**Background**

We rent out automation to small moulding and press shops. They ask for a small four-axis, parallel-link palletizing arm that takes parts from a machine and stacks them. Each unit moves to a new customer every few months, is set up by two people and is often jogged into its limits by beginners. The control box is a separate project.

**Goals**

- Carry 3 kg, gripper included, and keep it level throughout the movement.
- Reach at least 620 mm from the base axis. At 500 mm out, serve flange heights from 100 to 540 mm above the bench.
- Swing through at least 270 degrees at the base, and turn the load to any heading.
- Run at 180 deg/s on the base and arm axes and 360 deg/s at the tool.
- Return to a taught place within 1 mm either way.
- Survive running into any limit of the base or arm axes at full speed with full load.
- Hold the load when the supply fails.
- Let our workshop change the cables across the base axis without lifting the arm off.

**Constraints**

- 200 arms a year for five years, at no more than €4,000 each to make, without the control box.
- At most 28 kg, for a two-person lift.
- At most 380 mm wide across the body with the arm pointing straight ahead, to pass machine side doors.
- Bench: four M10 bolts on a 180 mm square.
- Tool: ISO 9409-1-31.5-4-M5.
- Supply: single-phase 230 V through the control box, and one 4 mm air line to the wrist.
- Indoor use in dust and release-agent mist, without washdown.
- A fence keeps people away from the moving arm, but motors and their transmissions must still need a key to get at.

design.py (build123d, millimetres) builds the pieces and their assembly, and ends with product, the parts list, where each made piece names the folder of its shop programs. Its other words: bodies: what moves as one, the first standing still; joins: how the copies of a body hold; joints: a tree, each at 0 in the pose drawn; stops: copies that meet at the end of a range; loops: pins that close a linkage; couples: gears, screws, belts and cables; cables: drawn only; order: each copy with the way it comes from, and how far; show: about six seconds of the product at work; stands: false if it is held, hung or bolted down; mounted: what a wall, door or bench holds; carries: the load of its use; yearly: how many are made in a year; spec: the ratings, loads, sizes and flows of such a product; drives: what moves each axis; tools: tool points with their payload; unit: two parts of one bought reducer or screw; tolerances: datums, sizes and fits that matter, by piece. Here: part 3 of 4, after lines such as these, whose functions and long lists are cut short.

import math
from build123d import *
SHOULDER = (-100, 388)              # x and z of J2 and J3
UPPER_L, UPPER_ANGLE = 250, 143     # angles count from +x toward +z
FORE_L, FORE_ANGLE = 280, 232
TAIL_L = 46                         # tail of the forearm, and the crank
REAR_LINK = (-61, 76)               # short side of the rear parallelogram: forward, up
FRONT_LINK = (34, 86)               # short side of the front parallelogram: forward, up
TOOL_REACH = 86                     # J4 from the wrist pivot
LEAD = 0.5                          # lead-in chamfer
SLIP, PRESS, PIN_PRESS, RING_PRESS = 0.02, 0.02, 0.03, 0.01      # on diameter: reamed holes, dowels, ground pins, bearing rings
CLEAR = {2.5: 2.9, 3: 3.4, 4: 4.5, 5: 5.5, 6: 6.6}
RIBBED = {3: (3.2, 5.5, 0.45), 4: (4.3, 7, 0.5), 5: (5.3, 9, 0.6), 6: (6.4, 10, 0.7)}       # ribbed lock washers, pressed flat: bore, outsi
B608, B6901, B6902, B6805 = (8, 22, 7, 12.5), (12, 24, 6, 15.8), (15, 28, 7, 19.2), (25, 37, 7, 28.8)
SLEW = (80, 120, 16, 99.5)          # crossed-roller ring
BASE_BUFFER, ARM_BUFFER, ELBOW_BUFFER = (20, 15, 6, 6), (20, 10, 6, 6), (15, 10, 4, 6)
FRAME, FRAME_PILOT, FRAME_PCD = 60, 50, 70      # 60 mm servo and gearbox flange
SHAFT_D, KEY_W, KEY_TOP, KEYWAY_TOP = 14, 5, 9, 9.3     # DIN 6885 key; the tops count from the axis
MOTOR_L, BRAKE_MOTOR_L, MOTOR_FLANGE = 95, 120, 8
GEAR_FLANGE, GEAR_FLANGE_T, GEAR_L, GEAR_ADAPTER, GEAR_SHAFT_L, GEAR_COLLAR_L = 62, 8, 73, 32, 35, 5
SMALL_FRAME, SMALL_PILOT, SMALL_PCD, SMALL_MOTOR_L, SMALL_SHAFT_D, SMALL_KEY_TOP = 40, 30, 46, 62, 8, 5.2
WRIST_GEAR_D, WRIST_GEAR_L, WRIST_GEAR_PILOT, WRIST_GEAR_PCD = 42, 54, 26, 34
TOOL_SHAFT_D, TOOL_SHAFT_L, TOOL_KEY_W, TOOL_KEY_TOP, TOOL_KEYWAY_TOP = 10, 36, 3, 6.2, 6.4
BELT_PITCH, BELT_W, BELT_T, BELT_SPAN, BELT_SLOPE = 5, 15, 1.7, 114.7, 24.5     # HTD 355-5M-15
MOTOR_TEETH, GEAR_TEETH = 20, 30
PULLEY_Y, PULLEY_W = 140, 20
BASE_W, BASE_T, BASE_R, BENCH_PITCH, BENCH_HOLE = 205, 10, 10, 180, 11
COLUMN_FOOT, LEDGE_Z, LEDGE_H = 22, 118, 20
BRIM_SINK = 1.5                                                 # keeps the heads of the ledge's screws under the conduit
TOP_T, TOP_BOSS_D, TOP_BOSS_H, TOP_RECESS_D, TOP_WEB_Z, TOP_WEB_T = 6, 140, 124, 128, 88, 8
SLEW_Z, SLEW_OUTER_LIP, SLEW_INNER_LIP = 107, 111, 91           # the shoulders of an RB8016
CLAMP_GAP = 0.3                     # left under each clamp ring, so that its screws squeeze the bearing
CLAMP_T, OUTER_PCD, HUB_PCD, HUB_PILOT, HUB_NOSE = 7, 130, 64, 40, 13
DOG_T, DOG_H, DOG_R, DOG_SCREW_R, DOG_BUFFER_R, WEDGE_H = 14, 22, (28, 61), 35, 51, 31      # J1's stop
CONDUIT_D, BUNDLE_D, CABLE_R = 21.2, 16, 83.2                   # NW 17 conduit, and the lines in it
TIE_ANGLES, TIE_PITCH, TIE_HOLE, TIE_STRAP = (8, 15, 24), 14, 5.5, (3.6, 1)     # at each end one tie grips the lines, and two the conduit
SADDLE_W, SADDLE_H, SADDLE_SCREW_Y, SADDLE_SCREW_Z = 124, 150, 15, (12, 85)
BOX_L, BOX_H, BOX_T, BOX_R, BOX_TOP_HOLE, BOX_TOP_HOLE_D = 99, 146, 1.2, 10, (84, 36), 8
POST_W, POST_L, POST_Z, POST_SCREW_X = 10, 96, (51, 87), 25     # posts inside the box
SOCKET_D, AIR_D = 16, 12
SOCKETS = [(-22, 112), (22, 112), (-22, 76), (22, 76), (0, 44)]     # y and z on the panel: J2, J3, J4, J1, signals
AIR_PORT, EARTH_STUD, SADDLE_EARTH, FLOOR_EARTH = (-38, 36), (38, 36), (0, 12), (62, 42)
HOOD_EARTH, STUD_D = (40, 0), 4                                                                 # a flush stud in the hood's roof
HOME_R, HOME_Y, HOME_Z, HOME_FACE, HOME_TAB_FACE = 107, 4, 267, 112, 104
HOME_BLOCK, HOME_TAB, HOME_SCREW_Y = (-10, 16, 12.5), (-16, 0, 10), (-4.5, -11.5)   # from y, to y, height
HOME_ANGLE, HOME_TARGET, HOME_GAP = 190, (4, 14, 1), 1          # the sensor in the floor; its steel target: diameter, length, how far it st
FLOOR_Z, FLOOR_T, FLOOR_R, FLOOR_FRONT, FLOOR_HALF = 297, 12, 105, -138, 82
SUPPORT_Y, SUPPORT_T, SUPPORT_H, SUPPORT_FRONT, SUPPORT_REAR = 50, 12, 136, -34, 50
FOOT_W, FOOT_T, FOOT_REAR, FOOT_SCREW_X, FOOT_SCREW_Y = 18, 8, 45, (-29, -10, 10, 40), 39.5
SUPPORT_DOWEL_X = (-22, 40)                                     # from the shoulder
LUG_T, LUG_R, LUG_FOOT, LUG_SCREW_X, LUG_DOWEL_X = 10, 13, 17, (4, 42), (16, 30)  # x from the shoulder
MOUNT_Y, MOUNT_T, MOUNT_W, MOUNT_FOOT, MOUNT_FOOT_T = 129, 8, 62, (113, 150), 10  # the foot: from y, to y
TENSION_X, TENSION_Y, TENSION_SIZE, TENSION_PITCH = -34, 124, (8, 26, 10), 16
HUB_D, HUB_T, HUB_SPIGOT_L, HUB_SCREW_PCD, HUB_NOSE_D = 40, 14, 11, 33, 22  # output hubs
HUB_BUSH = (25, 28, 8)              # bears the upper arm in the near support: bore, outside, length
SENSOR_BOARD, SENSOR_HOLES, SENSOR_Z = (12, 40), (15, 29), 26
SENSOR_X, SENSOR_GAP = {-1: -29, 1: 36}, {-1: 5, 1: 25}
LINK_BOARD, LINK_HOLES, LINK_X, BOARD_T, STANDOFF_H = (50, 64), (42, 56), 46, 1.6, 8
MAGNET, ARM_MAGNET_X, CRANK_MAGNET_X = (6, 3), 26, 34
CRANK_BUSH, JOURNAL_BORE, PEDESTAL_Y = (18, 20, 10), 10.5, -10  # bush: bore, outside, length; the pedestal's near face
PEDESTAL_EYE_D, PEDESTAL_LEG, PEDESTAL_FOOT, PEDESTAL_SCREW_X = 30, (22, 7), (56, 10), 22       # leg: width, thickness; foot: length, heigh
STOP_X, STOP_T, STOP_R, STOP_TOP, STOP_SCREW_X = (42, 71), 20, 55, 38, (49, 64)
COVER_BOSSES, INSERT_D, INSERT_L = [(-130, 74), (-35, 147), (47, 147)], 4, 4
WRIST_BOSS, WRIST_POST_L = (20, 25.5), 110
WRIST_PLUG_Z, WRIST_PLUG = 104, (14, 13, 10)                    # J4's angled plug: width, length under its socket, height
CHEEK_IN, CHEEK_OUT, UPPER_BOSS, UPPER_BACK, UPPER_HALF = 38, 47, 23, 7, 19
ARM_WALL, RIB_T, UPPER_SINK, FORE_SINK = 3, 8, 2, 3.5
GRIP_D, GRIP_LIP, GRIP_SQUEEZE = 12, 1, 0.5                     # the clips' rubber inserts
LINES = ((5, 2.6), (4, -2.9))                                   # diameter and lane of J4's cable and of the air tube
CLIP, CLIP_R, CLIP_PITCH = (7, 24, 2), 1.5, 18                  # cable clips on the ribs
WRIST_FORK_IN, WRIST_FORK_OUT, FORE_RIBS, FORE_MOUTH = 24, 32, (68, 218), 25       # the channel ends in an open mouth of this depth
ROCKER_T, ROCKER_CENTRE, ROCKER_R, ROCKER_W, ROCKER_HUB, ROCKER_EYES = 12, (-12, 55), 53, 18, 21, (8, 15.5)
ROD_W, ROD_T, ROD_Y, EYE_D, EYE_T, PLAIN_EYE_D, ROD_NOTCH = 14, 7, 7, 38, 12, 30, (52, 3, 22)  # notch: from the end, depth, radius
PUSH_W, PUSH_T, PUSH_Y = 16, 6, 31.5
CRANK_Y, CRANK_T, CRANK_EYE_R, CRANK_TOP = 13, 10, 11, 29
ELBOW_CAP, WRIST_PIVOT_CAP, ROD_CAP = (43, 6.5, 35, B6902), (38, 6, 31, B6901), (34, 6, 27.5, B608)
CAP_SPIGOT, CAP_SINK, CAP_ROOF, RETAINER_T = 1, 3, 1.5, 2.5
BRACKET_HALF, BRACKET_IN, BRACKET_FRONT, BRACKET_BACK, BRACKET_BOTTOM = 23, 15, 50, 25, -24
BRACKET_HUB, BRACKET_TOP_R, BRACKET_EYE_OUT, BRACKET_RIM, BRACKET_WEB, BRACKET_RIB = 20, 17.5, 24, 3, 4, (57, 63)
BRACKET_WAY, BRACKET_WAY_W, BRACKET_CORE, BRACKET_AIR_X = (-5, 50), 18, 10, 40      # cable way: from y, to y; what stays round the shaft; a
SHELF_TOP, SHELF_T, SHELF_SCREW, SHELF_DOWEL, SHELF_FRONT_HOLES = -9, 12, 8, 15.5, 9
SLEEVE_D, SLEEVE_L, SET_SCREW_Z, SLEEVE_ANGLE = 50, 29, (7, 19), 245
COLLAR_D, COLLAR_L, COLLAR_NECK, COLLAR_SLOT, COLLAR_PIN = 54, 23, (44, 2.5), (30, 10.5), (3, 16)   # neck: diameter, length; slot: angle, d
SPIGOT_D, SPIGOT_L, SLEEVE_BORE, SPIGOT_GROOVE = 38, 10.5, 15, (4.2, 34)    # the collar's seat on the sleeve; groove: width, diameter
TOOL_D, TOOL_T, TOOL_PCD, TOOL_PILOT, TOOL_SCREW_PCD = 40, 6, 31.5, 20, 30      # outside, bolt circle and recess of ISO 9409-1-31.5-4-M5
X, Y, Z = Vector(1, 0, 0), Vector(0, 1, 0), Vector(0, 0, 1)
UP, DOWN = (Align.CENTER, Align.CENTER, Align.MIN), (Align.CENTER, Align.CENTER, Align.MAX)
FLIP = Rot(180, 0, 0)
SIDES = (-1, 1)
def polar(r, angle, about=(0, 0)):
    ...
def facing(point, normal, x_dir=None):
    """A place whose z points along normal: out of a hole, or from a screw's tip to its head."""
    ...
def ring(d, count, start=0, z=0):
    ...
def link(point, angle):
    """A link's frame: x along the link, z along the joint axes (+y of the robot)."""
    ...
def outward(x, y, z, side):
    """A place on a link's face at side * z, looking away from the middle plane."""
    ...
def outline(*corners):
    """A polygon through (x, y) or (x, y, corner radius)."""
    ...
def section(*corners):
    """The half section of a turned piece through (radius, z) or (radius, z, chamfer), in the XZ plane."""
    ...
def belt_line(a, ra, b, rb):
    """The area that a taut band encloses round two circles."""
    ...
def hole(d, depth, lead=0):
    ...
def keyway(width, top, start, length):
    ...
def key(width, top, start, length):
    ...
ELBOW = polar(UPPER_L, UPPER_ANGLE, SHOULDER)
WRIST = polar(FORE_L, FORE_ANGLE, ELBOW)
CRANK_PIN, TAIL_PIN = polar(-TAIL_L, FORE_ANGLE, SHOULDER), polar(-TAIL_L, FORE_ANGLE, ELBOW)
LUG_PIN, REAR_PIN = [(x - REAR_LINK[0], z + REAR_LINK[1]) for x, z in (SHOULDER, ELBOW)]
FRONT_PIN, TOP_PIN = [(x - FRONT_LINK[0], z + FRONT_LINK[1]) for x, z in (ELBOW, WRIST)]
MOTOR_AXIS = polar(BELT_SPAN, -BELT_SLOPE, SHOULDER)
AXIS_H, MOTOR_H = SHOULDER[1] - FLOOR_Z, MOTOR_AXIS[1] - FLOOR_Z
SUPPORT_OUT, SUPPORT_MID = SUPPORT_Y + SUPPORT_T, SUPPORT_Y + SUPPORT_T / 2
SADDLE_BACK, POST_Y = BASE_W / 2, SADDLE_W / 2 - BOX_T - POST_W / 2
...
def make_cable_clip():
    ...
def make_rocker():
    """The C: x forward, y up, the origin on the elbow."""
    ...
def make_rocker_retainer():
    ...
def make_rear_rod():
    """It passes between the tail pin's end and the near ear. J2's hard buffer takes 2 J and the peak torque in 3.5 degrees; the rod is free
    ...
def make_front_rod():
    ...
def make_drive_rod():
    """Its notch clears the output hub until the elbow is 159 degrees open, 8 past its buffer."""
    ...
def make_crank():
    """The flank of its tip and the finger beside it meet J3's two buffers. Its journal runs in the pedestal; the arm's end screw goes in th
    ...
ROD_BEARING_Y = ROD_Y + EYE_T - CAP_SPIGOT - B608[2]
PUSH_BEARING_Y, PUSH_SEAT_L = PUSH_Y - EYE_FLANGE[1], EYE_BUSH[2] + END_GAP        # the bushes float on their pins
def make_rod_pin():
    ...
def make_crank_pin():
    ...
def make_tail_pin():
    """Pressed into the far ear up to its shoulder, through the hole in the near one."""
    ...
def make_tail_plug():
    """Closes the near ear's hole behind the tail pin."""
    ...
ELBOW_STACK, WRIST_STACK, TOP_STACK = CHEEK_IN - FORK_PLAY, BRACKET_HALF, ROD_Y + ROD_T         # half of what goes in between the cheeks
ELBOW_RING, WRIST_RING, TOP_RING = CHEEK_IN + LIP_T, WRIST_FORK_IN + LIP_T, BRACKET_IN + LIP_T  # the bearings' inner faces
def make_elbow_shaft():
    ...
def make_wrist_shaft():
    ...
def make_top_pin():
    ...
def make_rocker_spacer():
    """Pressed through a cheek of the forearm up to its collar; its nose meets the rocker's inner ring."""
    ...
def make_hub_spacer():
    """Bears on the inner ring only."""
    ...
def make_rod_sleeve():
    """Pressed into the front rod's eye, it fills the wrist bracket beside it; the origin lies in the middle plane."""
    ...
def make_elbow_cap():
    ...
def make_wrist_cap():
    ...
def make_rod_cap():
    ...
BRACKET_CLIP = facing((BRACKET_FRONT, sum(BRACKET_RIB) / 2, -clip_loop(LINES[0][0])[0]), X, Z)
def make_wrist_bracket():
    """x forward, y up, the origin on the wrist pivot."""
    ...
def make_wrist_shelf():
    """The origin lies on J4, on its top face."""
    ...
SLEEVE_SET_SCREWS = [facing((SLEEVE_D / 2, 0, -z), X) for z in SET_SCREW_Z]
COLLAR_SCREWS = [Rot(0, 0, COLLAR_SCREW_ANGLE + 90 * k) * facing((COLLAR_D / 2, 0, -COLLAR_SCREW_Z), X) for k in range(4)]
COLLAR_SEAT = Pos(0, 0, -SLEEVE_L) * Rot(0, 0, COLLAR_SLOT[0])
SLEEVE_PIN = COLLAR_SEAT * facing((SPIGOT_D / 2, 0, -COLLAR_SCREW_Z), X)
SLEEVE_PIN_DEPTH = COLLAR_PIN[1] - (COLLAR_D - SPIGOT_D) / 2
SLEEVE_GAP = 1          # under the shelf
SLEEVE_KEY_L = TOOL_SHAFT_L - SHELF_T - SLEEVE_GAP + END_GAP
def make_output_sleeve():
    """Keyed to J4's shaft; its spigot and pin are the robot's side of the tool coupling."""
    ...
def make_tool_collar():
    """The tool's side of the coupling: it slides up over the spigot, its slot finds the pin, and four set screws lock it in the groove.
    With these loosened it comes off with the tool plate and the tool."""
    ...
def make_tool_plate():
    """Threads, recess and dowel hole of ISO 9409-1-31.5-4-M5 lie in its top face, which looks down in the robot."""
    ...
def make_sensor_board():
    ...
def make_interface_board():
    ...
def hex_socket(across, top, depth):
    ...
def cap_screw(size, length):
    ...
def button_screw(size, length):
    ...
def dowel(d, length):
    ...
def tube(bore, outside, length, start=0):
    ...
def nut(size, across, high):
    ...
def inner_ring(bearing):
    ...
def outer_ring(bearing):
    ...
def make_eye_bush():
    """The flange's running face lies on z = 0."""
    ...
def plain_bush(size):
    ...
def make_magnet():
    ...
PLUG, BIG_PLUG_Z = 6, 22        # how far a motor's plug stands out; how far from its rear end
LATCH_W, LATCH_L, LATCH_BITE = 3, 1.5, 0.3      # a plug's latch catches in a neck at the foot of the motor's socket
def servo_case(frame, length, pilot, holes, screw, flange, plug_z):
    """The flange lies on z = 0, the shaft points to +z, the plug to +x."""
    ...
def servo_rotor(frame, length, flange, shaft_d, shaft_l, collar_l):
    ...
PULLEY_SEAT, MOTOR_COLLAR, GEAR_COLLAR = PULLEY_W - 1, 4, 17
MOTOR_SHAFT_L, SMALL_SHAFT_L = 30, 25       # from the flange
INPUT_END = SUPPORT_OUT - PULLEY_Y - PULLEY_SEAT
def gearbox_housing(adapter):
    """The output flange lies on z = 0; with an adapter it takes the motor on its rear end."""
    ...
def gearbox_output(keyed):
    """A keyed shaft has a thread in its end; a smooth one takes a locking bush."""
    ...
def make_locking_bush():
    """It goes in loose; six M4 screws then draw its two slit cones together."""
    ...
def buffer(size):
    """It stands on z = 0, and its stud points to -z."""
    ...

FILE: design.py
def gearbox_input(adapter):
    collar, back = GEAR_COLLAR / 2, 12.1 - GEAR_L
    first_stage = [(collar, back), (20, back), (20, -38.5), (0, -38.5)]
    with BuildPart() as p:
        if adapter:
            mouth, floor = MOTOR_COLLAR - GEAR_L - adapter, MOTOR_SHAFT_L + 1 - GEAR_L - adapter
            revolve(section((0, floor), (SHAFT_D / 2, floor), (SHAFT_D / 2, mouth), (13, mouth), (13, -GEAR_L - 0.1), (collar, -GEAR_L - 0.1), *first_stage), Axis.Z)
            keyway(KEY_W, KEYWAY_TOP, mouth, floor - mouth)
        else:
            revolve(section((0, INPUT_END), (SHAFT_D / 2, INPUT_END, LEAD), (SHAFT_D / 2, INPUT_END + PULLEY_SEAT), (collar, INPUT_END + PULLEY_SEAT), *first_stage), Axis.Z)
            key(KEY_W, KEY_TOP, INPUT_END + 1, PULLEY_SEAT - 2)
    return p.part


WRIST_SLEEVE_Z, WRIST_MOUTH_Z = SMALL_SHAFT_L + 1 - WRIST_GEAR_L, 4 - WRIST_GEAR_L      # the input hub ends at the floor of the motor's recess
WRIST_NECK_D, WRIST_NECK_END = 16, 10       # its own bearing holds it there, behind a shoulder of the housing


def make_wrist_gearbox_housing():
    with BuildPart() as p:
        Cylinder(WRIST_GEAR_D / 2 - 0.1, WRIST_GEAR_L, align=DOWN)
        for z, depth in ((0, 5), (14 - WRIST_GEAR_L, 14)):
            with BuildSketch(Plane.XY.offset(z)):
                RectangleRounded(WRIST_GEAR_D, WRIST_GEAR_D, 4)
            extrude(amount=-depth)
        Cylinder((WRIST_GEAR_PILOT - SLIP) / 2, 2, align=UP)
        with Locations((0, 0, 2)):
            hole(12.1, 14)
        with Locations(*WRIST_GEAR_HOLES):
            hole(4, 11)
        with Locations(Pos(0, 0, -WRIST_GEAR_L) * FLIP):
            hole(SMALL_PILOT, 4)
            hole(WRIST_NECK_D + 0.1, WRIST_NECK_END)
            with Locations((0, 0, -WRIST_NECK_END)):
                hole(20.1, WRIST_GEAR_L - WRIST_NECK_END - 12)
            with Locations(*SMALL_HOLES):
                hole(4, 9)
    return p.part


def make_wrist_gearbox_output():
    with BuildPart() as p:
        revolve(section((0, -26), (10, -26), (10, -12.1), (6, -12.1), (6, SHELF_T + SLEEVE_GAP), (TOOL_SHAFT_D / 2, SHELF_T + SLEEVE_GAP),
                        (TOOL_SHAFT_D / 2, TOOL_SHAFT_L, LEAD), (0, TOOL_SHAFT_L)), Axis.Z)
        key(TOOL_KEY_W, TOOL_KEY_TOP, SHELF_T + 3, TOOL_SHAFT_L - SHELF_T - 4)
        with Locations((0, 0, TOOL_SHAFT_L)):
            hole(4, 10)
    return p.part


def make_wrist_gearbox_input():
    neck, shoulder = WRIST_NECK_D / 2, WRIST_NECK_END + 0.1 - WRIST_GEAR_L
    with BuildPart() as p:
        revolve(section((0, WRIST_SLEEVE_Z), (SMALL_SHAFT_D / 2, WRIST_SLEEVE_Z), (SMALL_SHAFT_D / 2, WRIST_MOUTH_Z), (neck, WRIST_MOUTH_Z),
                        (neck, shoulder), (10, shoulder), (10, -26.5), (0, -26.5)), Axis.Z)
        keyway(TOOL_KEY_W, SMALL_KEY_TOP + 0.2, -WRIST_GEAR_L, SMALL_SHAFT_L + 1)
    return p.part


def pulley_r(teeth):
    return teeth * BELT_PITCH / math.pi / 2 - 0.57      # HTD 5M: the tips lie under the pitch line


PULLEY_SET_SCREW = facing((-SHAFT_D / 2, 0, PULLEY_W / 2), -X)        # where its tip meets the shaft, opposite the key


def pulley(teeth, flanged):
    r = pulley_r(teeth)
    rim = [(r + 3, 0), (r + 3, 1), (r, 2)] if flanged else [(r, 0, LEAD)]
    with BuildPart() as p:
        revolve(section((SHAFT_D / 2, 0), *rim, *[(x, PULLEY_W - z, *c) for x, z, *c in reversed(rim)], (SHAFT_D / 2, PULLEY_W)), Axis.Z)
        with Locations((0, 0, PULLEY_W / 2)):
            with PolarLocations(r - 0.6, teeth):
                Cylinder(1.55, PULLEY_W - 4.4 * flanged, mode=Mode.SUBTRACT)
        keyway(KEY_W, KEYWAY_TOP, 0, PULLEY_W)
        with Locations(PULLEY_SET_SCREW * Pos(0, 0, r)):
            hole(4, r + 1)
    return p.part


def make_belt():
    big, small = pulley_r(GEAR_TEETH), pulley_r(MOTOR_TEETH)
    with BuildPart() as p:
        with BuildSketch():
            add(belt_line((0, 0), big + BELT_T, (BELT_SPAN, 0), small + BELT_T))
            add(belt_line((0, 0), big, (BELT_SPAN, 0), small), mode=Mode.SUBTRACT)
        extrude(amount=BELT_W / 2, both=True)
    return p.part


SOCKET_L, FITTING_H, HOME_SENSOR, HOME_NUT = 14, 12, (5, 25), (5, 7, 2.5)


def panel_socket(d, bore):
    """Its flange bears on z = 0; the thread points to -z."""
    with BuildPart() as p:
        revolve(section((bore / 2, -SOCKET_L), (d / 2, -SOCKET_L, LEAD), (d / 2, 0), (d / 2 + 3, 0), (d / 2 + 3, 3, LEAD),
                        (d / 2, 3), (d / 2, 16, LEAD), (d / 2 - 1.5, 16), (d / 2 - 1.5, 6), (bore / 2, 6)), Axis.Z)
    return p.part


LOCK_WASHER, LUG_SIZE = (4.3, 8, 1), (14, 0.8, 2.2)        # a lug's length, thickness and barrel radius
CONDUIT_RISE = CONDUIT_D / 2 + 0.4      # its middle over the plate that it lies on


def make_earth_lug():
    length, thick, barrel = LUG_SIZE
    with BuildPart() as p:
        extrude(belt_line((0, 0), 4, (length / 2 + 1, 0), 1.5), thick, Z)
        with Locations(facing((length, 0, barrel), X)):
            Cylinder(barrel, length / 2, align=DOWN)
        with Locations((0, 0, thick)):
            hole(4.3, thick)
    return p.part


def make_cover_post():
    with BuildPart() as p:
        with BuildSketch():
            RegularPolygon(2.5, 6, major_radius=False)
        extrude(amount=WRIST_POST_L)
        Cylinder(1.5, 5, align=DOWN)
        with Locations((0, 0, WRIST_POST_L)):
            hole(3, 8)
    return p.part


def cable_tie(d):
    """Round the conduit or the bare lines, and through two holes of the plate whose face is z = 0."""
    width, thick = TIE_STRAP
    leg = TIE_PITCH - math.sqrt(TIE_HOLE ** 2 - width ** 2)
    with BuildPart() as p:
        for strap, mode in ((thick, Mode.ADD), (0, Mode.SUBTRACT)):
            with BuildSketch(Plane.XZ):
                with Locations((0, CONDUIT_RISE)):
                    Circle(d / 2 + strap)
                    Rectangle(leg + 2 * strap, CONDUIT_RISE + TOP_T + strap, align=(Align.CENTER, Align.MAX))
            extrude(amount=width / 2, both=True, mode=mode)
    return p.part


def make_cable_insert():
    """Its lips straddle the rib. It is slit to each hole, so that the lines go in with their plugs on; it is drawn unsqueezed."""
    with BuildPart() as p:
        with BuildSketch():
            Rectangle(RIB_T, GRIP_D)
            with GridLocations(RIB_T + GRIP_LIP, 0, 2, 1):
                Rectangle(GRIP_LIP, GRIP_D + 2 * GRIP_LIP)
        extrude(amount=GRIP_D / 2, both=True)
        for d, lane in LINES:
            with Locations(facing((RIB_T, lane, 0), X)):
                hole(d, 2 * RIB_T)
    return p.part


def p_clip(d):
    x, _, z = clip_loop(d)
    with BuildPart() as p:
        with BuildSketch(Plane.XZ):
            add(outline((-3.5, 0), (x, 0), (x, 1.5), (-3.5, 1.5)))
            with Locations((x, z)):
                Circle(z)
                Circle(d / 2, mode=Mode.SUBTRACT)
        extrude(amount=4, both=True)
        with Locations((0, 0, 1.5)):
            hole(CLEAR[3], 1.5)
    return p.part


def make_motor_plug():
    """Angled: it lies on the motor's side at z = 0, and its cable leaves along x. Its latch is a sprung arm opposite the cable."""
    width, length, height = WRIST_PLUG
    with BuildPart() as p:
        with BuildSketch():
            Circle(width / 2)
            Rectangle(length, width, align=(Align.MIN, Align.CENTER))
        extrude(amount=height)
        with Locations(FLIP):
            hole(SMALL_FRAME / 4, PLUG)
        with Locations((LATCH_BITE - SMALL_FRAME / 8, 0)):
            Box(1, LATCH_W, LATCH_L, align=(Align.MAX, Align.CENTER, Align.MIN))
        with Locations(*[(-SMALL_FRAME / 10, s * (LATCH_W + 0.5) / 2) for s in SIDES]):
            Box(width / 2, 0.5, height - 1, align=(Align.MAX, Align.CENTER, Align.MIN), mode=Mode.SUBTRACT)
    return p.part


def make_earth_stud():
    with BuildPart() as p:
        Cylinder(STUD_D / 2, 10, align=UP)
    return p.part


def make_air_fitting():
    with BuildPart() as p:
        revolve(section((1.2, -4), (2.5, -4, 0.4), (2.5, 0), (4.5, 0), (4.5, FITTING_H, LEAD), (2, FITTING_H), (2, 3), (1.2, 3)), Axis.Z)
        hex_socket(2.5, 3, 3)
    return p.part


# ================================================================ the robot, in its order of assembly
PLACES, BODIES, JOINS = {}, {"base": []}, []


def put(piece, body, *places):
    """Records copies of a piece on a body, and gives their names."""
    first = len(PLACES.setdefault(piece, [])) + 1
    PLACES[piece] += places
    names = [f"{piece}-{first + k}" for k in range(len(places))]
    BODIES.setdefault(body, []).extend(names)
    return names


def along(place):
    return Plane(place).z_dir


def step(names, way, travel=40):
    return [{"put": names, "from": [round(v, 6) for v in way], "travel": travel}]


def first(names):
    return [{"put": names}]


def group(name, *steps):
    return [{"group": name, "steps": sum(steps, [])}]


def fit(piece, body, places, travel=20, into=None, join="press"):
    """Copies that go in along their own axes: screws, pins, washers, spacers."""
    ways = {}
    for place in places:
        name = put(piece, body, place)
        ways.setdefault(tuple(round(v, 6) + 0.0 for v in along(place)), []).extend(name)
        if into:
            JOINS.append([name[0], into, join])
    return [s for way, names in ways.items() for s in step(names, way, travel)]


def screws(kind, size, length, body, places, sink=0):
    return fit(f"{kind} M{size}x{length}", body, [place * Pos(0, 0, -sink) for place in places], length + 4)


def bearing(name, place, inner_body, outer_body, seat):
    outer = put(f"Bearing {name} outer ring", outer_body, place)
    JOINS.append([outer[0], seat, "press"])
    return step(outer + put(f"Bearing {name} inner ring", inner_body, place), along(place), 10)


def locked_screws(size, length, body, places):
    """Screws that clamp only a sheet or a washer stretch too little to stay tight: a ribbed lock washer lies under each head."""
    return fit(f"Ribbed lock washer M{size}", body, places, 4) + screws("Button screw", size, length, body, places, -RIBBED[size][2])


def end_screw(body, place, washer, size, length):
    return fit(f"Washer {washer}", body, [place], 4) + locked_screws(size, length, body, [place * Pos(0, 0, WASHERS[washer][2])])


def capped(piece, cap, body, place):
    return fit(piece, body, [place], 12) + screws("Screw", 2.5, 8, body, [place * Pos(0, 0, CAP_SINK) * h for h in cap_holes(cap)])


def fork_pivot(name, size, seat, inner_body, outer_body, fork, screw):
    """What goes on one end of a shaft that stands in its fork; seat is the place of the bearing's inner face."""
    return (fit(f"Shim {size[0]}", inner_body, [seat * Pos(0, 0, -SHIMS[size[0]][2])], 12) + bearing(name, seat, inner_body, outer_body, fork)
            + end_screw(inner_body, seat * Pos(0, 0, size[2]), *screw))


WASHERS = {"M5": (5.3, 10, 1), "M4 wide": (4.3, 12, 1), "M5 wide": (5.3, 15, 1.2), "M6 wide": (6.4, 18, 1.6), "M5 end": (5.3, 18, 2)}
SHIMS = {15: (15.1, 19, ELBOW_RING - ELBOW_STACK), 12: (12.1, 15.5, WRIST_RING - WRIST_STACK), 8: (8.1, 12, TOP_RING - TOP_STACK)}
COLUMN = Pos(0, 0, BASE_T)
TOP = COLUMN * Pos(0, 0, LEDGE_Z)
BRIM, HUB, BASE_GEAR = [TOP * Pos(0, 0, z) for z in (TOP_T, SLEW_Z, TOP_WEB_Z)]
BASE_MOTOR = BASE_GEAR * Pos(0, 0, -GEAR_L - GEAR_ADAPTER)
BOX, HOME = COLUMN * Pos(SADDLE_BACK, 0, 0), Pos(0, 0, HOME_Z)
FLOOR = Pos(0, 0, FLOOR_Z)
UNDER = FLOOR * Pos(0, 0, -FLOOR_T)
SUPPORT, MOUNT = FLOOR * Pos(SHOULDER[0], 0, 0), FLOOR * Pos(MOTOR_AXIS[0], 0, 0)
LUG, STOP = SUPPORT * Pos(0, 0, SUPPORT_H), SUPPORT * Pos(0, 0, AXIS_H)
HOME_SEAT = Pos(*polar(HOME_R, HOME_ANGLE), HOME_Z + HOME_BLOCK[2] + HOME_TARGET[2] + HOME_GAP)
UPPER, FORE, CRANK = link(SHOULDER, UPPER_ANGLE), link(ELBOW, FORE_ANGLE), link(SHOULDER, FORE_ANGLE - 180)
ROCKER, BRACKET, PUSH = link(ELBOW, 180), link(WRIST, 180), link(CRANK_PIN, UPPER_ANGLE)
REAR_ROD, FRONT_ROD = link(LUG_PIN, UPPER_ANGLE) * outward(0, 0, ROD_Y, -1), link(FRONT_PIN, FORE_ANGLE) * outward(0, 0, ROD_Y, 1)
SHELF = Pos(WRIST[0] - TOOL_REACH, 0, WRIST[1] + SHELF_TOP)
SLEEVE = SHELF * Pos(0, 0, -SHELF_T - SLEEVE_GAP) * Rot(0, 0, SLEEVE_ANGLE)
COLLAR = SLEEVE * COLLAR_SEAT
TOOL = COLLAR * Pos(0, 0, -COLLAR_L) * FLIP
WRIST_MOTOR, WRIST_PLUG_SEAT = SHELF * Pos(0, 0, WRIST_GEAR_L) * FLIP, SHELF * facing((SMALL_FRAME / 2, 0, WRIST_PLUG_Z), X, -Z)
KEY_ANGLE = {-1: UPPER_ANGLE + 90, 1: FORE_ANGLE}
SENSOR = {s: facing((SHOULDER[0] + SENSOR_X[s], s * (SUPPORT_Y - SENSOR_GAP[s]), FLOOR_Z + SENSOR_Z), Y * -s, X * s) for s in SIDES}
LINK_PLACE = BOX * Pos(LINK_X, 0, STANDOFF_H)
UPPER_BACK_WAY, FORE_BACK_WAY = Plane(UPPER).y_dir, Plane(FORE).y_dir


def on_axis(point, y, way, angle=0):
    """A place on an axis that runs along y."""
    c, s = polar(1, angle)
    return facing((point[0], y, point[1]), Y * way, (c, 0, s))


def on_panel(at, inside=False):
    return BOX * facing((POST_L + (0 if inside else BOX_T), *at), -X if inside else X, Z)


def clips(frame, body, ribs):
    seats = [frame * seat for seat in ribs]
    inserts = [seat * Pos(0, 0, GRIP_SQUEEZE - GRIP_D / 2) for seat in seats]
    return fit("Cable insert", body, inserts) + fit("Cable clip", body, seats, 10) + screws(
        "Button screw", 2.5, 8, body, [seat * Pos(0, s * CLIP_PITCH / 2, CLIP[2]) for seat in seats for s in SIDES])


def gripped(d, body, seat):
    return fit(f"P-clip {d}", body, [seat], 12) + screws("Button screw", 3, 8, body, [seat], -1.5)


def earth_point(body, place, length, *turns):
    """A serrated washer bites through the coat; the screw, in its masked thread, is there for the lugs alone."""
    lugs = [place * Rot(0, 0, turn) * Pos(0, 0, LOCK_WASHER[2] + k * LUG_SIZE[1]) for k, turn in enumerate(turns)]
    return fit("Lock washer", body, [place], 4) + sum([fit("Earth lug", body, [lug], 6) for lug in lugs], []) + screws("Screw", 4, length, body, lugs[-1:], -LUG_SIZE[1])


def conduit_ties(body, faces, plate):
    ties = put("Cable tie", body, faces[0]) + put("Conduit tie", body, *faces[1:])
    JOINS.extend([tie, plate, "tie"] for tie in ties)
    return [{"put": ties, "in_place": "tied"}]


def column_steps():
    return group(
        "saddle", first(put("Saddle plate", "base", COLUMN)),
        step(put("Box post", "base", *[BOX * Pos(0, y, z) * Rot(-90 * math.copysign(1, y), 0, 0) for y, z in POSTS]), X),
        screws("Screw", 4, 16, "base", [BOX * facing((-8, y, z), -X) for y, z in POSTS]),
    ) + group(
        "column", first(put("Column", "base", COLUMN)), step(put("Base plate", "base", Pos()), -Z),
        screws("Screw", 5, 16, "base", [h * FLIP for h in FOOT_HOLES], 5.5),
    ) + first(["@column"]) + step(["@saddle"], X) + screws("Screw", 4, 10, "base", [COLUMN * h for h in SADDLE_HOLES]) + earth_point(
        "base", COLUMN * COLUMN_EARTH, 12, 0)


def home_steps():
    return group(
        "home", first(put("Home bracket", "base", HOME)),
        fit("Dowel 4x14", "base", [HOME * Pos(HOME_X, HOME_Y, HOME_BLOCK[2] + HOME_TARGET[2] - HOME_TARGET[1])]),
        screws("Set screw", 3, 3, "base", [HOME * HOME_SET_SCREW], HOME_FACE + HOME_X - 2 - 3),
    ) + step(["@home"], -X) + screws("Button screw", 3, 8, "base", [COLUMN * h for h in HOME_HOLES])


def base_axis_steps():
    lower, clamp, dog = HUB * FLIP, TOP * Pos(0, 0, TOP_BOSS_H + CLAMP_GAP), HUB * Pos(0, 0, DOG_Z)
    JOINS.extend([["Locking bush-1", "Base hub-1", "clamp"], ["Locking bush-1", "Base gearbox output-1", "clamp"]])
    return group(
        "base hub", first(put("Base hub", "turret", HUB)),
        fit("Dowel 5x16", "turret", [HUB * Pos(0, 0, HUB_H - 10) * HUB_DOWEL], into="Base hub-1"),
        step(put("Slewing bearing inner ring", "turret", HUB) + put("Slewing bearing outer ring", "base", HUB), -Z),
        step(put("Inner clamp ring", "turret", lower), -Z),
        screws("Screw", 4, 12, "turret", [lower * Pos(0, 0, CLAMP_T) * h for h in INNER_HOLES], 4),
    ) + group(
        "dog", first(put("Stop dog", "turret", dog)), fit("Buffer 20x15", "turret", [dog * h for h in DOG_BUFFERS], 10),
    ) + group(
        "base axis", first(put("Top plate", "base", TOP)), step(["@base hub"], Z, 60),
        step(put("Outer clamp ring", "base", clamp), Z, 60),
        screws("Screw", 4, 12, "base", [clamp * Pos(0, 0, CLAMP_T) * h for h in OUTER_HOLES], 4),
        fit("Dowel 4x16", "base", [clamp * Pos(0, 0, CLAMP_T - 16) * h for h in OUTER_DOWELS], into="Outer clamp ring-1"),
        step(["@dog"], Z), screws("Screw", 5, 25, "turret", [dog * Pos(-DOG_SCREW_R, 0, DOG_H)], 5.5),
        step(put("Base gearbox housing", "base", BASE_GEAR) + put("Base gearbox output", "turret", BASE_GEAR)
             + put("Base gearbox input", "J1 rotor", BASE_GEAR), -Z, 130),
        screws("Screw", 5, 16, "base", [BASE_GEAR * h * FLIP for h in FRAME_HOLES], -GEAR_FLANGE_T),
        fit("Locking bush", "turret", [HUB * Pos(0, 0, LOCK_Z)], 65),
        step(put("Base motor case", "base", BASE_MOTOR * Rot(0, 0, 45)) + put("Base motor rotor", "J1 rotor", BASE_MOTOR), -Z),
        screws("Screw", 5, 16, "base", [BASE_MOTOR * h * FLIP for h in ring(FRAME_PCD, 4)], -MOTOR_FLANGE),
    ) + step(["@base axis"], Z, 280) + screws("Button screw", 4, 16, "base", [BRIM * h for h in LEDGE_HOLES], BRIM_SINK) + conduit_ties(
        "base", [BRIM * tie for tie in TIES], "Top plate-1")


def turret_steps():
    steps = group(
        "stop post", first(put("Stop post", "turret", STOP)), fit("Buffer 20x10", "turret", [STOP * h for h in J3_BUFFERS], 10),
        gripped(BOTH_LINES_D, "turret", STOP * STOP_CLIP_SEAT),
    ) + group(
        "floor", first(put("Turret floor", "turret", FLOOR)),
        fit("Dowel 5x16", "turret", [SUPPORT * Pos(x, s * SUPPORT_MID, -8) for x in SUPPORT_DOWEL_X for s in SIDES], into="Turret floor-1"),
        fit("Home sensor", "turret", [HOME_SEAT], 30),
        fit("Sensor nut", "turret", [plate * Pos(*polar(HOME_R, HOME_ANGLE)) * turn for plate, turn in ((FLOOR, Pos()), (UNDER, FLIP))], 12),
        conduit_ties("turret", [UNDER * tie * FLIP for tie in TIES], "Turret floor-1"), earth_point("turret", FLOOR * Pos(*FLOOR_EARTH), 10, -90),
        step(["@stop post"], Z), screws("Screw", 6, 16, "turret", [UNDER * Pos(SHOULDER[0] + x, 0) * FLIP for x in STOP_SCREW_X], 6.5),
        step(put("Tension block", "turret", *[FLOOR * Pos(TENSION_X, s * TENSION_Y) for s in SIDES]), Z),
        screws("Screw", 3, 16, "turret", [UNDER * Pos(x, s * y) * FLIP for x, y in TENSION_SCREWS for s in SIDES], 4),
    ) + step(["@floor"], Z) + screws("Screw", 6, 16, "turret", [FLOOR * h for h in FLOOR_HOLES], 6.5)
    steps += group("near support", first(put("Near support", "turret", SUPPORT)),
                   fit("Dowel 4x16", "turret", [LUG * Pos(x, -SUPPORT_MID, -10) for x in LUG_DOWEL_X], into="Near support-1"),
                   fit("Hub bush", "turret", [SUPPORT * facing((0, -SUPPORT_Y - HUB_BUSH[2], AXIS_H), -Y)], into="Near support-1"))
    for s in SIDES:
        steps += step(["@near support"] if s < 0 else put("Far support", "turret", SUPPORT), Z)
        feet = put("Screw M5x20", "turret", *[SUPPORT * Pos(x, s * y, FOOT_T) for x, y in FOOT_SCREWS])
        steps += [{"put": feet, "path": [list(Z * 22), list(Y * -15 * s), list(X * -100)]}]
        holes = [SENSOR[s] * Pos(0, y) for y in SENSOR_HOLES]
        steps += fit(f"Board spacer {SENSOR_GAP[s]}", "turret", [h * Pos(0, 0, -SENSOR_GAP[s]) for h in holes], 5)
        steps += fit("Sensor board", "turret", [SENSOR[s]], 5)
        steps += screws("Screw", 3, {-1: 16, 1: 35}[s], "turret", holes, -BOARD_T)
    return steps + fit("Hard buffer 20x10", "turret", [SUPPORT * J2_BUFFERS[0]], 10) + fit("Buffer 20x10", "turret", [SUPPORT * J2_BUFFERS[1]], 10)


def output_hub(side, body):
    place = on_axis(SHOULDER, {-1: -CHEEK_IN, 1: FAR_HUB_Y}[side], side, KEY_ANGLE[side])
    return place, put("Output hub", body, place)

def arm_steps():
    (near, near_hub), (far, far_hub) = output_hub(-1, "upper arm"), output_hub(1, "crank")
    elbow = lambda z, s: UPPER * outward(UPPER_L, 0, z, s)
    push_ends = [PUSH * Pos(x, 0, PUSH_BEARING_Y) for x in (0, UPPER_L)]
    retainer = ROCKER * Pos(0, 0, B6902[2])
    steps = group(
        "crank", first(put("Crank", "crank", CRANK)),
        fit("Crank pin", "crank", [CRANK * Pos(TAIL_L, 0, CRANK_TOP)], into="Crank-1"),
        fit("Magnet", "crank", [CRANK * CRANK_MAGNET * Pos(0, 0, -MAGNET[1])], into="Crank-1", join="glue"),
        step(far_hub, Y), screws("Screw", 4, 20, "crank", [far * h * FLIP for h in HUB_HOLES], -HUB_T - CRANK_T),
        fit("Dowel 3x16", "crank", [far * h * FLIP * Pos(0, 0, HUB_T + CRANK_T - 16) for h in DRIVE_DOWELS], into="Crank-1"),
        fit("Hub spacer", "crank", [far]),
    ) + group(
        "pedestal", first(put("Crank pedestal", "turret", SUPPORT)), fit("Crank bush", "turret", [SUPPORT * PEDESTAL_EYE], 12, "Crank pedestal-1"),
    ) + group(
        "rocker", first(put("Rocker", "rocker", ROCKER)),
        *[bearing("6902", ROCKER * Pos(0, 0, z), "forearm", "rocker", "Rocker-1") for z in (-B6902[2], 0)],
        fit("Rocker retainer", "rocker", [retainer]),
        screws("Screw", 2.5, 8, "rocker", [retainer * h for h in cap_holes(ELBOW_CAP)], -RETAINER_T),
        fit("Rod pin", "rocker", [ROCKER * outward(*FRONT_LINK, ROCKER_T / 2, 1), ROCKER * outward(*REAR_LINK, ROCKER_T / 2, -1)], into="Rocker-1"),
    ) + group(
        "forearm", first(put("Forearm", "forearm", FORE)), step(put("Tail pin", "forearm", FORE * Pos(-TAIL_L, 0)), -Y, 75),
        step(put("Tail plug", "forearm", FORE * Pos(-TAIL_L, 0)), -Y, 15), clips(FORE, "forearm", FORE_CLIPS),
        step(["@rocker"], FORE_BACK_WAY, 70), fit("Rocker spacer", "forearm", [elbow(0, s) for s in SIDES], 30, "Forearm-1"),
    ) + group(
        "drive rod", first(put("Drive rod", "drive rod", PUSH * Pos(0, 0, PUSH_Y))),
        fit("Eye bush", "drive rod", [end * FLIP for end in push_ends], 12, "Drive rod-1"),
    ) + group(
        "arm", first(put("Upper arm", "upper arm", UPPER)),
        fit("Magnet", "upper arm", [UPPER * ARM_MAGNET * Pos(0, 0, -MAGNET[1])], into="Upper arm-1", join="glue"),
        clips(UPPER, "upper arm", UPPER_CLIPS),
        bearing("6805", UPPER * Pos(0, 0, CHEEK_OUT - B6805[2]), "crank", "upper arm", "Upper arm-1"),
        fit("Buffer 15x10", "upper arm", [UPPER * h for h in FOLD_BUFFERS], 10), fit("Hard buffer 20x10", "upper arm", [UPPER * EAR_BUFFER], 10),
        [{"put": near_hub, "path": [list(Y * 13), list(UPPER_BACK_WAY * 60)]}],
        screws("Button screw", 4, 16, "upper arm", [near * h for h in HUB_HOLES], CHEEK_IN - CHEEK_OUT),
        fit("Dowel 3x16", "upper arm", [near * h * Pos(0, 0, CHEEK_OUT - CHEEK_IN - 16) for h in DRIVE_DOWELS], into="Upper arm-1"),
        [{"put": ["@crank"], "path": [list(Y * -11), list(UPPER_BACK_WAY * 60)]}, {"put": ["@pedestal"], "path": [list(Y * -11), list(Z * -40)]}],
        step(["@forearm"], Plane(UPPER).x_dir, 70), step(put("Elbow shaft", "forearm", FORE), -Y, 100),
        *[fork_pivot("6902", B6902, elbow(ELBOW_RING, s), "forearm", "upper arm", "Upper arm-1", ("M6 wide", 6, 12)) for s in SIDES],
        *[capped("Elbow cap", ELBOW_CAP, "upper arm", elbow(CHEEK_OUT, s)) for s in SIDES],
        step(["@drive rod"], Y, 30),
        *[end_screw(body, end * Pos(0, 0, PUSH_SEAT_L), "M4 wide", 4, 8) for end, body in zip(push_ends, ("crank", "forearm"))],
    ) + step(["@arm"], Plane(UPPER).x_dir, 120)
    JOINS.extend([["Tail pin-1", "Forearm-1", "press"], ["Tail plug-1", "Forearm-1", "press"], ["Bearing 6805 inner ring-1", far_hub[0], "press"]])
    for s, hub, body, axis in zip(SIDES, (near, far), ("upper arm", "crank"), ("J2", "J3")):
        gear = on_axis(SHOULDER, s * SUPPORT_OUT, -s)
        parts = put("Arm gearbox housing", "turret", gear) + put("Arm gearbox input", f"{axis} input", gear) + put(
            "Arm gearbox output", body, on_axis(SHOULDER, s * SUPPORT_OUT, -s, KEY_ANGLE[s]))
        if s < 0:
            steps += group("near gearbox", first(parts), step(put("Shaft spacer", body, hub * Pos(0, 0, HUB_SPIGOT_L)), Y))
        steps += step(["@near gearbox"] if s < 0 else parts, Y * s, 50)
        steps += screws("Screw", 5, 20, "turret", [gear * h * FLIP for h in FRAME_HOLES], -GEAR_FLANGE_T)
        if s < 0:
            end = hub * Pos(0, 0, HUB_END_Z) * FLIP     # the key reaches this screw through the far hub
            steps += [{"put": put("Washer M5 end", body, end), "path": [list(Y * 6), list(UPPER_BACK_WAY * -60)]}]
            steps += locked_screws(5, 12, body, [end * Pos(0, 0, WASHERS["M5 end"][2])])
        steps += screws("Set screw", 4, 10, body, [hub * HUB_SET_SCREW], HUB_D / 2 - KEY_TOP - 10)
    feet = put("Screw M5x20", "turret", *[SUPPORT * h * Pos(0, 0, PEDESTAL_FOOT[1]) for h in PEDESTAL_HOLES])
    return steps + [{"put": feet, "path": [list(Z * 22), list(Y * -15), list(X * -100)]}]


def rod_end(eye, pin_body, rod_body):
    return end_screw(pin_body, eye * Pos(0, 0, EYE_T - CAP_SPIGOT), "M4 wide", 4, 8) + capped("Rod cap", ROD_CAP, rod_body, eye * Pos(0, 0, EYE_T))


def linkage_steps():
    seat = Pos(0, 0, ROD_BEARING_Y - ROD_Y)
    eyes = [(REAR_ROD, "turret"), (REAR_ROD * Pos(UPPER_L, 0), "rocker")]
    JOINS.append(["Rod sleeve-1", "Front rod-1", "press"])
    pivot, top = lambda z, s: BRACKET * outward(0, 0, z, s), lambda z, s: BRACKET * outward(*FRONT_LINK, z, s)
    return group(
        "lug", first(put("Rod lug", "turret", LUG)), fit("Rod pin", "turret", [on_axis(LUG_PIN, -ROCKER_T / 2, -1)], into="Rod lug-1"),
    ) + step(["@lug"], Z) + screws("Screw", 5, 16, "turret", [LUG * Pos(x, -SUPPORT_MID, LUG_T) for x in LUG_SCREW_X], 5) + group(
        "rear rod", first(put("Rear rod", "rear rod", REAR_ROD)), *[bearing("608", eye * seat, body, "rear rod", "Rear rod-1") for eye, body in eyes],
    ) + step(["@rear rod"], -Y, 30) + sum([rod_end(eye, body, "rear rod") for eye, body in eyes], []) + group(
        "front rod", first(put("Front rod", "front rod", FRONT_ROD)), bearing("608", FRONT_ROD * seat, "rocker", "front rod", "Front rod-1"),
        step(put("Rod sleeve", "front rod", BRACKET * Pos(*FRONT_LINK)), -Y, 15),
    ) + step(["@front rod"], Y, 30) + rod_end(FRONT_ROD, "rocker", "front rod") + group(
        "bracket", first(put("Wrist bracket", "wrist", BRACKET)),
        gripped(LINES[0][0], "wrist", BRACKET * BRACKET_CLIP),
        fit("Air fitting", "wrist", [BRACKET * facing((BRACKET_AIR_X, SHELF_TOP, 0), Y)], 6),
        fit("Dowel 4x14", "wrist", [BRACKET * facing((BRACKET_FRONT - 8, SHELF_MID, s * SHELF_DOWEL), X) for s in SIDES], into="Wrist bracket-1"),
        step(put("Wrist shelf", "wrist", SHELF), -X),
        screws("Screw", 5, 40, "wrist", [BRACKET * facing((BRACKET_FRONT - 30, SHELF_MID, s * SHELF_SCREW), -X) for s in SIDES]),
    ) + step(["@bracket"], -X, 70) + sum([
        step(put("Wrist shaft", "wrist", BRACKET), -Y, 70),
        *[fork_pivot("6901", B6901, pivot(WRIST_RING, s), "wrist", "forearm", "Forearm-1", ("M5 wide", 5, 10)) for s in SIDES],
        *[capped("Wrist cap", WRIST_PIVOT_CAP, "forearm", FORE * outward(FORE_L, 0, WRIST_FORK_OUT, s)) for s in SIDES],
        step(put("Top pin", "front rod", BRACKET * Pos(*FRONT_LINK)), -Y, 50),
        *[fork_pivot("608", B608, top(TOP_RING, s), "front rod", "wrist", "Wrist bracket-1", ("M4 wide", 4, 8)) for s in SIDES],
        *[capped("Rod cap", ROD_CAP, "wrist", top(BRACKET_EYE_OUT, s)) for s in SIDES]], [])


def motor_steps():
    steps = []
    for s, axis in zip(SIDES, ("J2", "J3")):
        motor = on_axis(MOTOR_AXIS, s * MOUNT_Y, s)
        small, big = on_axis(MOTOR_AXIS, s * PULLEY_Y, s), on_axis(SHOULDER, s * PULLEY_Y, s)
        slots = [MOUNT * Pos(x, s * y, MOUNT_SINK - FLOOR_T) * FLIP for x, y in MOUNT_SCREWS]
        tip = MOTOR_AXIS[0] - MOUNT_W / 2
        steps += group(
            f"{axis} motor", first(put("Motor mount", "turret", MOUNT * Rot(0, 0, 90 - 90 * s))),
            step(put("Arm motor case", "turret", motor) + put("Arm motor rotor", f"{axis} rotor", motor), Y * -s),
            screws("Screw", 5, 16, "turret", [motor * h * FLIP for h in FRAME_HOLES], -MOTOR_FLANGE),
        ) + step([f"@{axis} motor"], Y * s, 150) + fit("Washer M5", "turret", slots, 10) + screws("Screw", 5, 16, "turret", slots, -WASHERS["M5"][2])
        steps += fit("Motor pulley", f"{axis} rotor", [small], 25) + screws("Set screw", 4, 6, f"{axis} rotor", [small * PULLEY_SET_SCREW], -6)
        steps += fit("Gearbox pulley", f"{axis} input", [big], 25) + screws("Set screw", 4, 10, f"{axis} input", [big * PULLEY_SET_SCREW], -10)
        # the endless belt is hooked round the motor pulley of the slackened motor, and slid sideways on to the gearbox pulley, which has no flanges
        steps += [{"put": put("Belt", "turret", on_axis(SHOULDER, s * (PULLEY_Y + PULLEY_W / 2), s, -BELT_SLOPE)), "in_place": "wound"}]
        steps += screws("Set screw", 4, 12, "turret", [facing((tip - 12, s * TENSION_Y, FLOOR_Z + TENSION_SIZE[2] / 2), -X)])
    return steps


def wrist_steps():
    gear, under = SHELF * FLIP, SHELF * Pos(0, 0, -SHELF_T) * FLIP
    posts = [SHELF * h * Pos(0, 0, WRIST_POST_L) * FLIP for h in WRIST_BOSSES]
    JOINS.append(["Motor plug-1", "Wrist motor case-1", "snap"])
    return sum([
        step(put("Wrist gearbox housing", "wrist", gear) + put("Wrist gearbox input", "J4 rotor", gear)
             + put("Wrist gearbox output", "tool", SHELF * Rot(0, 0, SLEEVE_ANGLE) * FLIP), Z, 50),
        screws("Screw", 4, 16, "wrist", [under * h for h in WRIST_GEAR_HOLES], 4.5),
        step(put("Wrist motor case", "wrist", WRIST_MOTOR) + put("Wrist motor rotor", "J4 rotor", WRIST_MOTOR), Z),
        screws("Screw", 4, 12, "wrist", [WRIST_MOTOR * h * FLIP for h in SMALL_HOLES], -5),
        [{"put": put("Motor plug", "wrist", WRIST_PLUG_SEAT), "path": [list(X * (PLUG + 0.5)), list(Z * 40)]}],
        group("wrist cover", first(put("Wrist cover", "wrist", SHELF)), fit("Insert M3", "wrist", posts, 120, "Wrist cover-1"),
              fit("Cover post", "wrist", posts, 120)),
        step(["@wrist cover"], Z, 130), screws("Screw", 3, 12, "wrist", [under * h for h in WRIST_BOSSES], 4),
        group("sleeve", first(put("Output sleeve", "tool", SLEEVE)),
              fit("Dowel 3x16", "tool", [SLEEVE * SLEEVE_PIN * Pos(0, 0, -SLEEVE_PIN_DEPTH)], into="Output sleeve-1")),
        step(["@sleeve"], -Z), end_screw("tool", SLEEVE * Pos(0, 0, -SLEEVE_KEY_L) * FLIP, "M4 wide", 4, 8),       # the payload hangs on it
        screws("Set screw", 5, 16, "tool", [SLEEVE * h for h in SLEEVE_SET_SCREWS], SLEEVE_D / 2 - TOOL_KEY_TOP - 16),
        group("collar", first(put("Tool collar", "tool", COLLAR)), fit("Dowel 3x10", "tool", [TOOL * TOOL_DOWEL * Pos(0, 0, -5)], into="Tool collar-1"),
              fit("Tool plate", "tool", [TOOL]), screws("Screw", 3, 10, "tool", [TOOL * Pos(0, 0, TOOL_T) * h for h in TOOL_HOLES], 3.2)),
        step(["@collar"], -Z, 20), screws("Set screw", 4, 10, "tool", [COLLAR * h for h in COLLAR_SCREWS], (COLLAR_D - SPIGOT_GROOVE[1]) / 2 - 10)], [])


def cover_steps():
    steps = []
    for s, name in zip(SIDES, ("Near turret cover", "Far turret cover")):
        steps += group(name.lower(), first(put(name, "turret", FLOOR)),
                       fit("Insert M3", "turret", [FLOOR * Pos(x, s * y) * FLIP for x, y in COVER_BOSSES], into=f"{name}-1"))
        steps += step([f"@{name.lower()}"], Y * s, 170) + screws("Screw", 3, 12, "turret", [UNDER * Pos(x, s * y) * FLIP for x, y in COVER_BOSSES], 4)
    return steps


def box_steps():
    JOINS.append(["Earth stud-1", "Box hood-1", "press"])       # clinched
    stud = BOX * Pos(*HOOD_EARTH, BOX_H) * FLIP
    lug = stud * Pos(0, 0, BOX_T + LOCK_WASHER[2])
    return group(
        "panel", first(put("Socket panel", "base", BOX)),
        fit("Standoff", "base", [BOX * Pos(LINK_X, 0) * h for h in LINK_POSTS], 12, "Socket panel-1"),
        step(put("Interface board", "base", LINK_PLACE), Z, 8), screws("Button screw", 3, 8, "base", [LINK_PLACE * h for h in LINK_POSTS], -BOARD_T),
        fit("Motor socket", "base", [on_panel(at) for at in SOCKETS[:4]]), fit("Signal socket", "base", [on_panel(SOCKETS[4])]),
        fit("Socket nut", "base", [on_panel(at, True) for at in SOCKETS]),
        fit("Air bulkhead", "base", [on_panel(AIR_PORT)]), fit("Bulkhead nut", "base", [on_panel(AIR_PORT, True)]),
        earth_point("base", on_panel(EARTH_STUD, True), 12, 0, 180, -90), fit("Nut M4", "base", [on_panel(EARTH_STUD)], 15),
    ) + step(["@panel"], X, 120) + locked_screws(
        4, 8, "base", [on_panel(at) for at in POSTS]) + group(
        "hood", first(put("Box hood", "base", BOX)), step(put("Earth stud", "base", stud), Z, 15),
        fit("Lock washer", "base", [stud * Pos(0, 0, BOX_T)], 12), fit("Earth lug", "base", [lug], 12), fit("Nut M4", "base", [lug * Pos(0, 0, LUG_SIZE[1])], 12),
    ) + [{"put": ["@hood"], "path": [list(Z * 14), list(X * 110)]}] + locked_screws(
        3, 8, "base", [BOX * facing((POST_SCREW_X, s * SADDLE_W / 2, z), Y * s) for s in SIDES for z in POST_Z])


ORDER = (column_steps() + base_axis_steps() + home_steps() + turret_steps() + arm_steps() + linkage_steps() + motor_steps() + wrist_steps()
         + box_steps() + cover_steps())


def copies(name, piece):
    return [place * piece for place in PLACES[name]]


if __name__ == "__main__":
    assembly = Compound(children=[
        *copies("Saddle plate", make_saddle_plate()),  # Saddle plate
        *copies("Box post", make_box_post()),  # Box post
        *copies("Column", make_column()),  # Column
        *copies("Base plate", make_base_plate()),  # Base plate
        *copies("Earth lug", make_earth_lug()),  # Earth lug
        *copies("Base hub", make_base_hub()),  # Base hub
        *copies("Stop dog", make_stop_dog()),  # Stop dog
        *copies("Inner clamp ring", make_inner_clamp_ring()),  # Inner clamp ring
        *copies("Top plate", make_top_plate()),  # Top plate
        *copies("Cable tie", cable_tie(BUNDLE_D)),  # Cable tie
        *copies("Conduit tie", cable_tie(CONDUIT_D)),  # Conduit tie
        *copies("Outer clamp ring", make_outer_clamp_ring()),  # Outer clamp ring
        *copies("Home bracket", make_home_bracket()),  # Home bracket
        *copies("Turret floor", make_turret_floor()),  # Turret floor
        *copies("Stop post", make_stop_post()),  # Stop post
        *copies("Tension block", make_tension_block()),  # Tension block
        *copies("Near support", make_near_support()),  # Near support
        *copies("Sensor board", make_sensor_board()),  # Sensor board
        *copies("Far support", make_far_support()),  # Far support
        *copies("Output hub", make_output_hub()),  # Output hub
        *copies("Shaft spacer", make_shaft_spacer()),  # Shaft spacer
        *copies("Crank", make_crank()),  # Crank
        *copies("Crank pin", make_crank_pin()),  # Crank pin
        *copies("Crank pedestal", make_crank_pedestal()),  # Crank pedestal
        *copies("Magnet", make_magnet()),  # Magnet
        *copies("Hub spacer", make_hub_spacer()),  # Hub spacer
        *copies("Forearm", make_forearm()),  # Forearm
        *copies("Tail pin", make_tail_pin()),  # Tail pin
        *copies("Tail plug", make_tail_plug()),  # Tail plug
        *copies("Cable clip", make_cable_clip()),  # Cable clip
        *copies("Rocker", make_rocker()),  # Rocker
        *copies("Rocker retainer", make_rocker_retainer()),  # Rocker retainer
        *copies("Rod pin", make_rod_pin()),  # Rod pin
        *copies("Rocker spacer", make_rocker_spacer()),  # Rocker spacer
        *copies("Drive rod", make_drive_rod()),  # Drive rod
        *copies("Upper arm", make_upper_arm()),  # Upper arm
        *copies("Elbow shaft", make_elbow_shaft()),  # Elbow shaft
        *copies("Elbow cap", make_elbow_cap()),  # Elbow cap
        *copies("Rod lug", make_rod_lug()),  # Rod lug
        *copies("Rear rod", make_rear_rod()),  # Rear rod
        *copies("Rod cap", make_rod_cap()),  # Rod cap
        *copies("Front rod", make_front_rod()),  # Front rod
        *copies("Wrist bracket", make_wrist_bracket()),  # Wrist bracket
        *copies("Air fitting", make_air_fitting()),  # Air fitting
        *copies("Wrist shelf", make_wrist_shelf()),  # Wrist shelf
        *copies("Wrist shaft", make_wrist_shaft()),  # Wrist shaft
        *copies("Wrist cap", make_wrist_cap()),  # Wrist cap
        *copies("Rod sleeve", make_rod_sleeve()),  # Rod sleeve
        *copies("Top pin", make_top_pin()),  # Top pin
        *copies("Motor mount", make_motor_mount()),  # Motor mount
        *copies("Belt", make_belt()),  # Belt
        *copies("Wrist gearbox housing", make_wrist_gearbox_housing()),  # Wrist gearbox housing
        *copies("Wrist gearbox input", make_wrist_gearbox_input()),  # Wrist gearbox input
        *copies("Wrist gearbox output", make_wrist_gearbox_output()),  # Wrist gearbox output
        *copies("Wrist cover", make_wrist_cover()),  # Wrist cover
        *copies("Cover post", make_cover_post()),  # Cover post
        *copies("Output sleeve", make_output_sleeve()),  # Output sleeve
        *copies("Tool collar", make_tool_collar()),  # Tool collar
        *copies("Tool plate", make_tool_plate()),  # Tool plate
        *copies("Socket panel", make_socket_panel()),  # Socket panel
        *copies("Interface board", make_interface_board()),  # Interface board
        *copies("Box hood", make_box_hood()),  # Box hood
        *copies("Near turret cover", make_near_turret_cover()),  # Near turret cover
        *copies("Far turret cover", make_far_turret_cover()),  # Far turret cover
        *copies("Lock washer", tube(*LOCK_WASHER)),  # Lock washer
        *copies("Slewing bearing inner ring", inner_ring(SLEW)),  # Slewing bearing inner ring
        *copies("Slewing bearing outer ring", outer_ring(SLEW)),  # Slewing bearing outer ring
        *copies("Locking bush", make_locking_bush()),  # Locking bush
        *copies("Buffer 20x15", buffer(BASE_BUFFER)),  # Buffer 20x15
        *copies("Buffer 20x10", buffer(ARM_BUFFER)),  # Buffer 20x10
        *copies("Hard buffer 20x10", buffer(ARM_BUFFER)),  # Hard buffer 20x10
        *copies("Buffer 15x10", buffer(ELBOW_BUFFER)),  # Buffer 15x10
        *copies("Base gearbox housing", gearbox_housing(GEAR_ADAPTER)),  # Base gearbox housing
        *copies("Base gearbox output", gearbox_output(keyed=False)),  # Base gearbox output
        *copies("Base gearbox input", gearbox_input(GEAR_ADAPTER)),  # Base gearbox input
        *copies("Base motor case", servo_case(FRAME, MOTOR_L, FRAME_PILOT, FRAME_HOLES, 5, MOTOR_FLANGE, MOTOR_L - BIG_PLUG_Z)),  # Base motor case
        *copies("Base motor rotor", servo_rotor(FRAME, MOTOR_L, MOTOR_FLANGE, SHAFT_D, MOTOR_SHAFT_L, MOTOR_COLLAR)),  # Base motor rotor
        *copies("Home sensor", dowel(*HOME_SENSOR)),  # Home sensor
        *copies("Sensor nut", nut(*HOME_NUT)),  # Sensor nut
        *copies("Board spacer 5", tube(3.2, 6, SENSOR_GAP[-1])),  # Board spacer 5
        *copies("Board spacer 25", tube(3.2, 6, SENSOR_GAP[1])),  # Board spacer 25
        *copies("Bearing 6901 outer ring", outer_ring(B6901)),  # Bearing 6901 outer ring
        *copies("Bearing 6901 inner ring", inner_ring(B6901)),  # Bearing 6901 inner ring
        *copies("Bearing 6902 outer ring", outer_ring(B6902)),  # Bearing 6902 outer ring
        *copies("Bearing 6902 inner ring", inner_ring(B6902)),  # Bearing 6902 inner ring
        *copies("Eye bush", make_eye_bush()),  # Eye bush
        *copies("Crank bush", plain_bush(CRANK_BUSH)),  # Crank bush
        *copies("Hub bush", plain_bush(HUB_BUSH)),  # Hub bush
        *copies("Bearing 6805 outer ring", outer_ring(B6805)),  # Bearing 6805 outer ring
        *copies("Bearing 6805 inner ring", inner_ring(B6805)),  # Bearing 6805 inner ring
        *copies("Arm gearbox housing", gearbox_housing(0)),  # Arm gearbox housing
        *copies("Arm gearbox input", gearbox_input(0)),  # Arm gearbox input
        *copies("Arm gearbox output", gearbox_output(keyed=True)),  # Arm gearbox output
        *copies("Bearing 608 outer ring", outer_ring(B608)),  # Bearing 608 outer ring
        *copies("Bearing 608 inner ring", inner_ring(B608)),  # Bearing 608 inner ring
        *copies("Cable insert", make_cable_insert()),  # Cable insert
        *copies("P-clip 9", p_clip(BOTH_LINES_D)),  # P-clip 9
        *copies("P-clip 5", p_clip(LINES[0][0])),  # P-clip 5
        *copies("Motor plug", make_motor_plug()),  # Motor plug

        *copies("Shim 15", tube(*SHIMS[15])),  # Shim 15
        *copies("Shim 12", tube(*SHIMS[12])),  # Shim 12
        *copies("Shim 8", tube(*SHIMS[8])),  # Shim 8
        *copies("Arm motor case", servo_case(FRAME, BRAKE_MOTOR_L, FRAME_PILOT, FRAME_HOLES, 5, MOTOR_FLANGE, BRAKE_MOTOR_L - BIG_PLUG_Z)),  # Arm motor case
        *copies("Arm motor rotor", servo_rotor(FRAME, BRAKE_MOTOR_L, MOTOR_FLANGE, SHAFT_D, MOTOR_SHAFT_L, MOTOR_COLLAR)),  # Arm motor rotor
        *copies("Motor pulley", pulley(MOTOR_TEETH, flanged=True)),  # Motor pulley
        *copies("Gearbox pulley", pulley(GEAR_TEETH, flanged=False)),  # Gearbox pulley
        *copies("Wrist motor case", servo_case(SMALL_FRAME, SMALL_MOTOR_L, SMALL_PILOT, SMALL_HOLES, 4, 5, WRIST_PLUG_Z - WRIST_GEAR_L)),  # Wrist motor case
        *copies("Wrist motor rotor", servo_rotor(SMALL_FRAME, SMALL_MOTOR_L, 5, SMALL_SHAFT_D, SMALL_SHAFT_L, 3)),  # Wrist motor rotor
        *copies("Insert M3", tube(3, INSERT_D, INSERT_L, -INSERT_L)),  # Insert M3
        *copies("Standoff", tube(3, STANDOFF_D, STANDOFF_H)),  # Standoff
        *copies("Motor socket", panel_socket(SOCKET_D, 7)),  # Motor socket
        *copies("Signal socket", panel_socket(SOCKET_D, 4)),  # Signal socket
        *copies("Socket nut", nut(SOCKET_D, 19, 4)),  # Socket nut
        *copies("Air bulkhead", panel_socket(AIR_D, 4)),  # Air bulkhead
        *copies("Bulkhead nut", nut(AIR_D, 14, 4)),  # Bulkhead nut
        *copies("Nut M4", nut(4, 7, 3.2)),  # Nut M4
        *copies("Earth stud", make_earth_stud()),  # Earth stud
        *copies("Button screw M2.5x8", button_screw(2.5, 8)),  # Button screw M2.5x8
        *copies("Button screw M3x8", button_screw(3, 8)),  # Button screw M3x8
        *copies("Button screw M4x16", button_screw(4, 16)),  # Button screw M4x16
        *copies("Button screw M4x8", button_screw(4, 8)),  # Button screw M4x8
        *copies("Button screw M5x10", button_screw(5, 10)),  # Button screw M5x10
        *copies("Button screw M5x12", button_screw(5, 12)),  # Button screw M5x12
        *copies("Button screw M6x12", button_screw(6, 12)),  # Button screw M6x12
        *copies("Dowel 3x10", dowel(3, 10)),  # Dowel 3x10
        *copies("Dowel 3x16", dowel(*COLLAR_PIN)),  # Dowel 3x16
        *copies("Dowel 4x14", dowel(4, 14)),  # Dowel 4x14
        *copies("Dowel 4x16", dowel(4, 16)),  # Dowel 4x16
        *copies("Dowel 5x16", dowel(5, 16)),  # Dowel 5x16
        *copies("Screw M2.5x8", cap_screw(2.5, 8)),  # Screw M2.5x8
        *copies("Screw M3x10", cap_screw(3, 10)),  # Screw M3x10
        *copies("Screw M3x12", cap_screw(3, 12)),  # Screw M3x12
        *copies("Screw M3x16", cap_screw(3, 16)),  # Screw M3x16
        *copies("Screw M3x35", cap_screw(3, 35)),  # Screw M3x35
        *copies("Screw M4x10", cap_screw(4, 10)),  # Screw M4x10
        *copies("Screw M4x12", cap_screw(4, 12)),  # Screw M4x12
        *copies("Screw M4x16", cap_screw(4, 16)),  # Screw M4x16
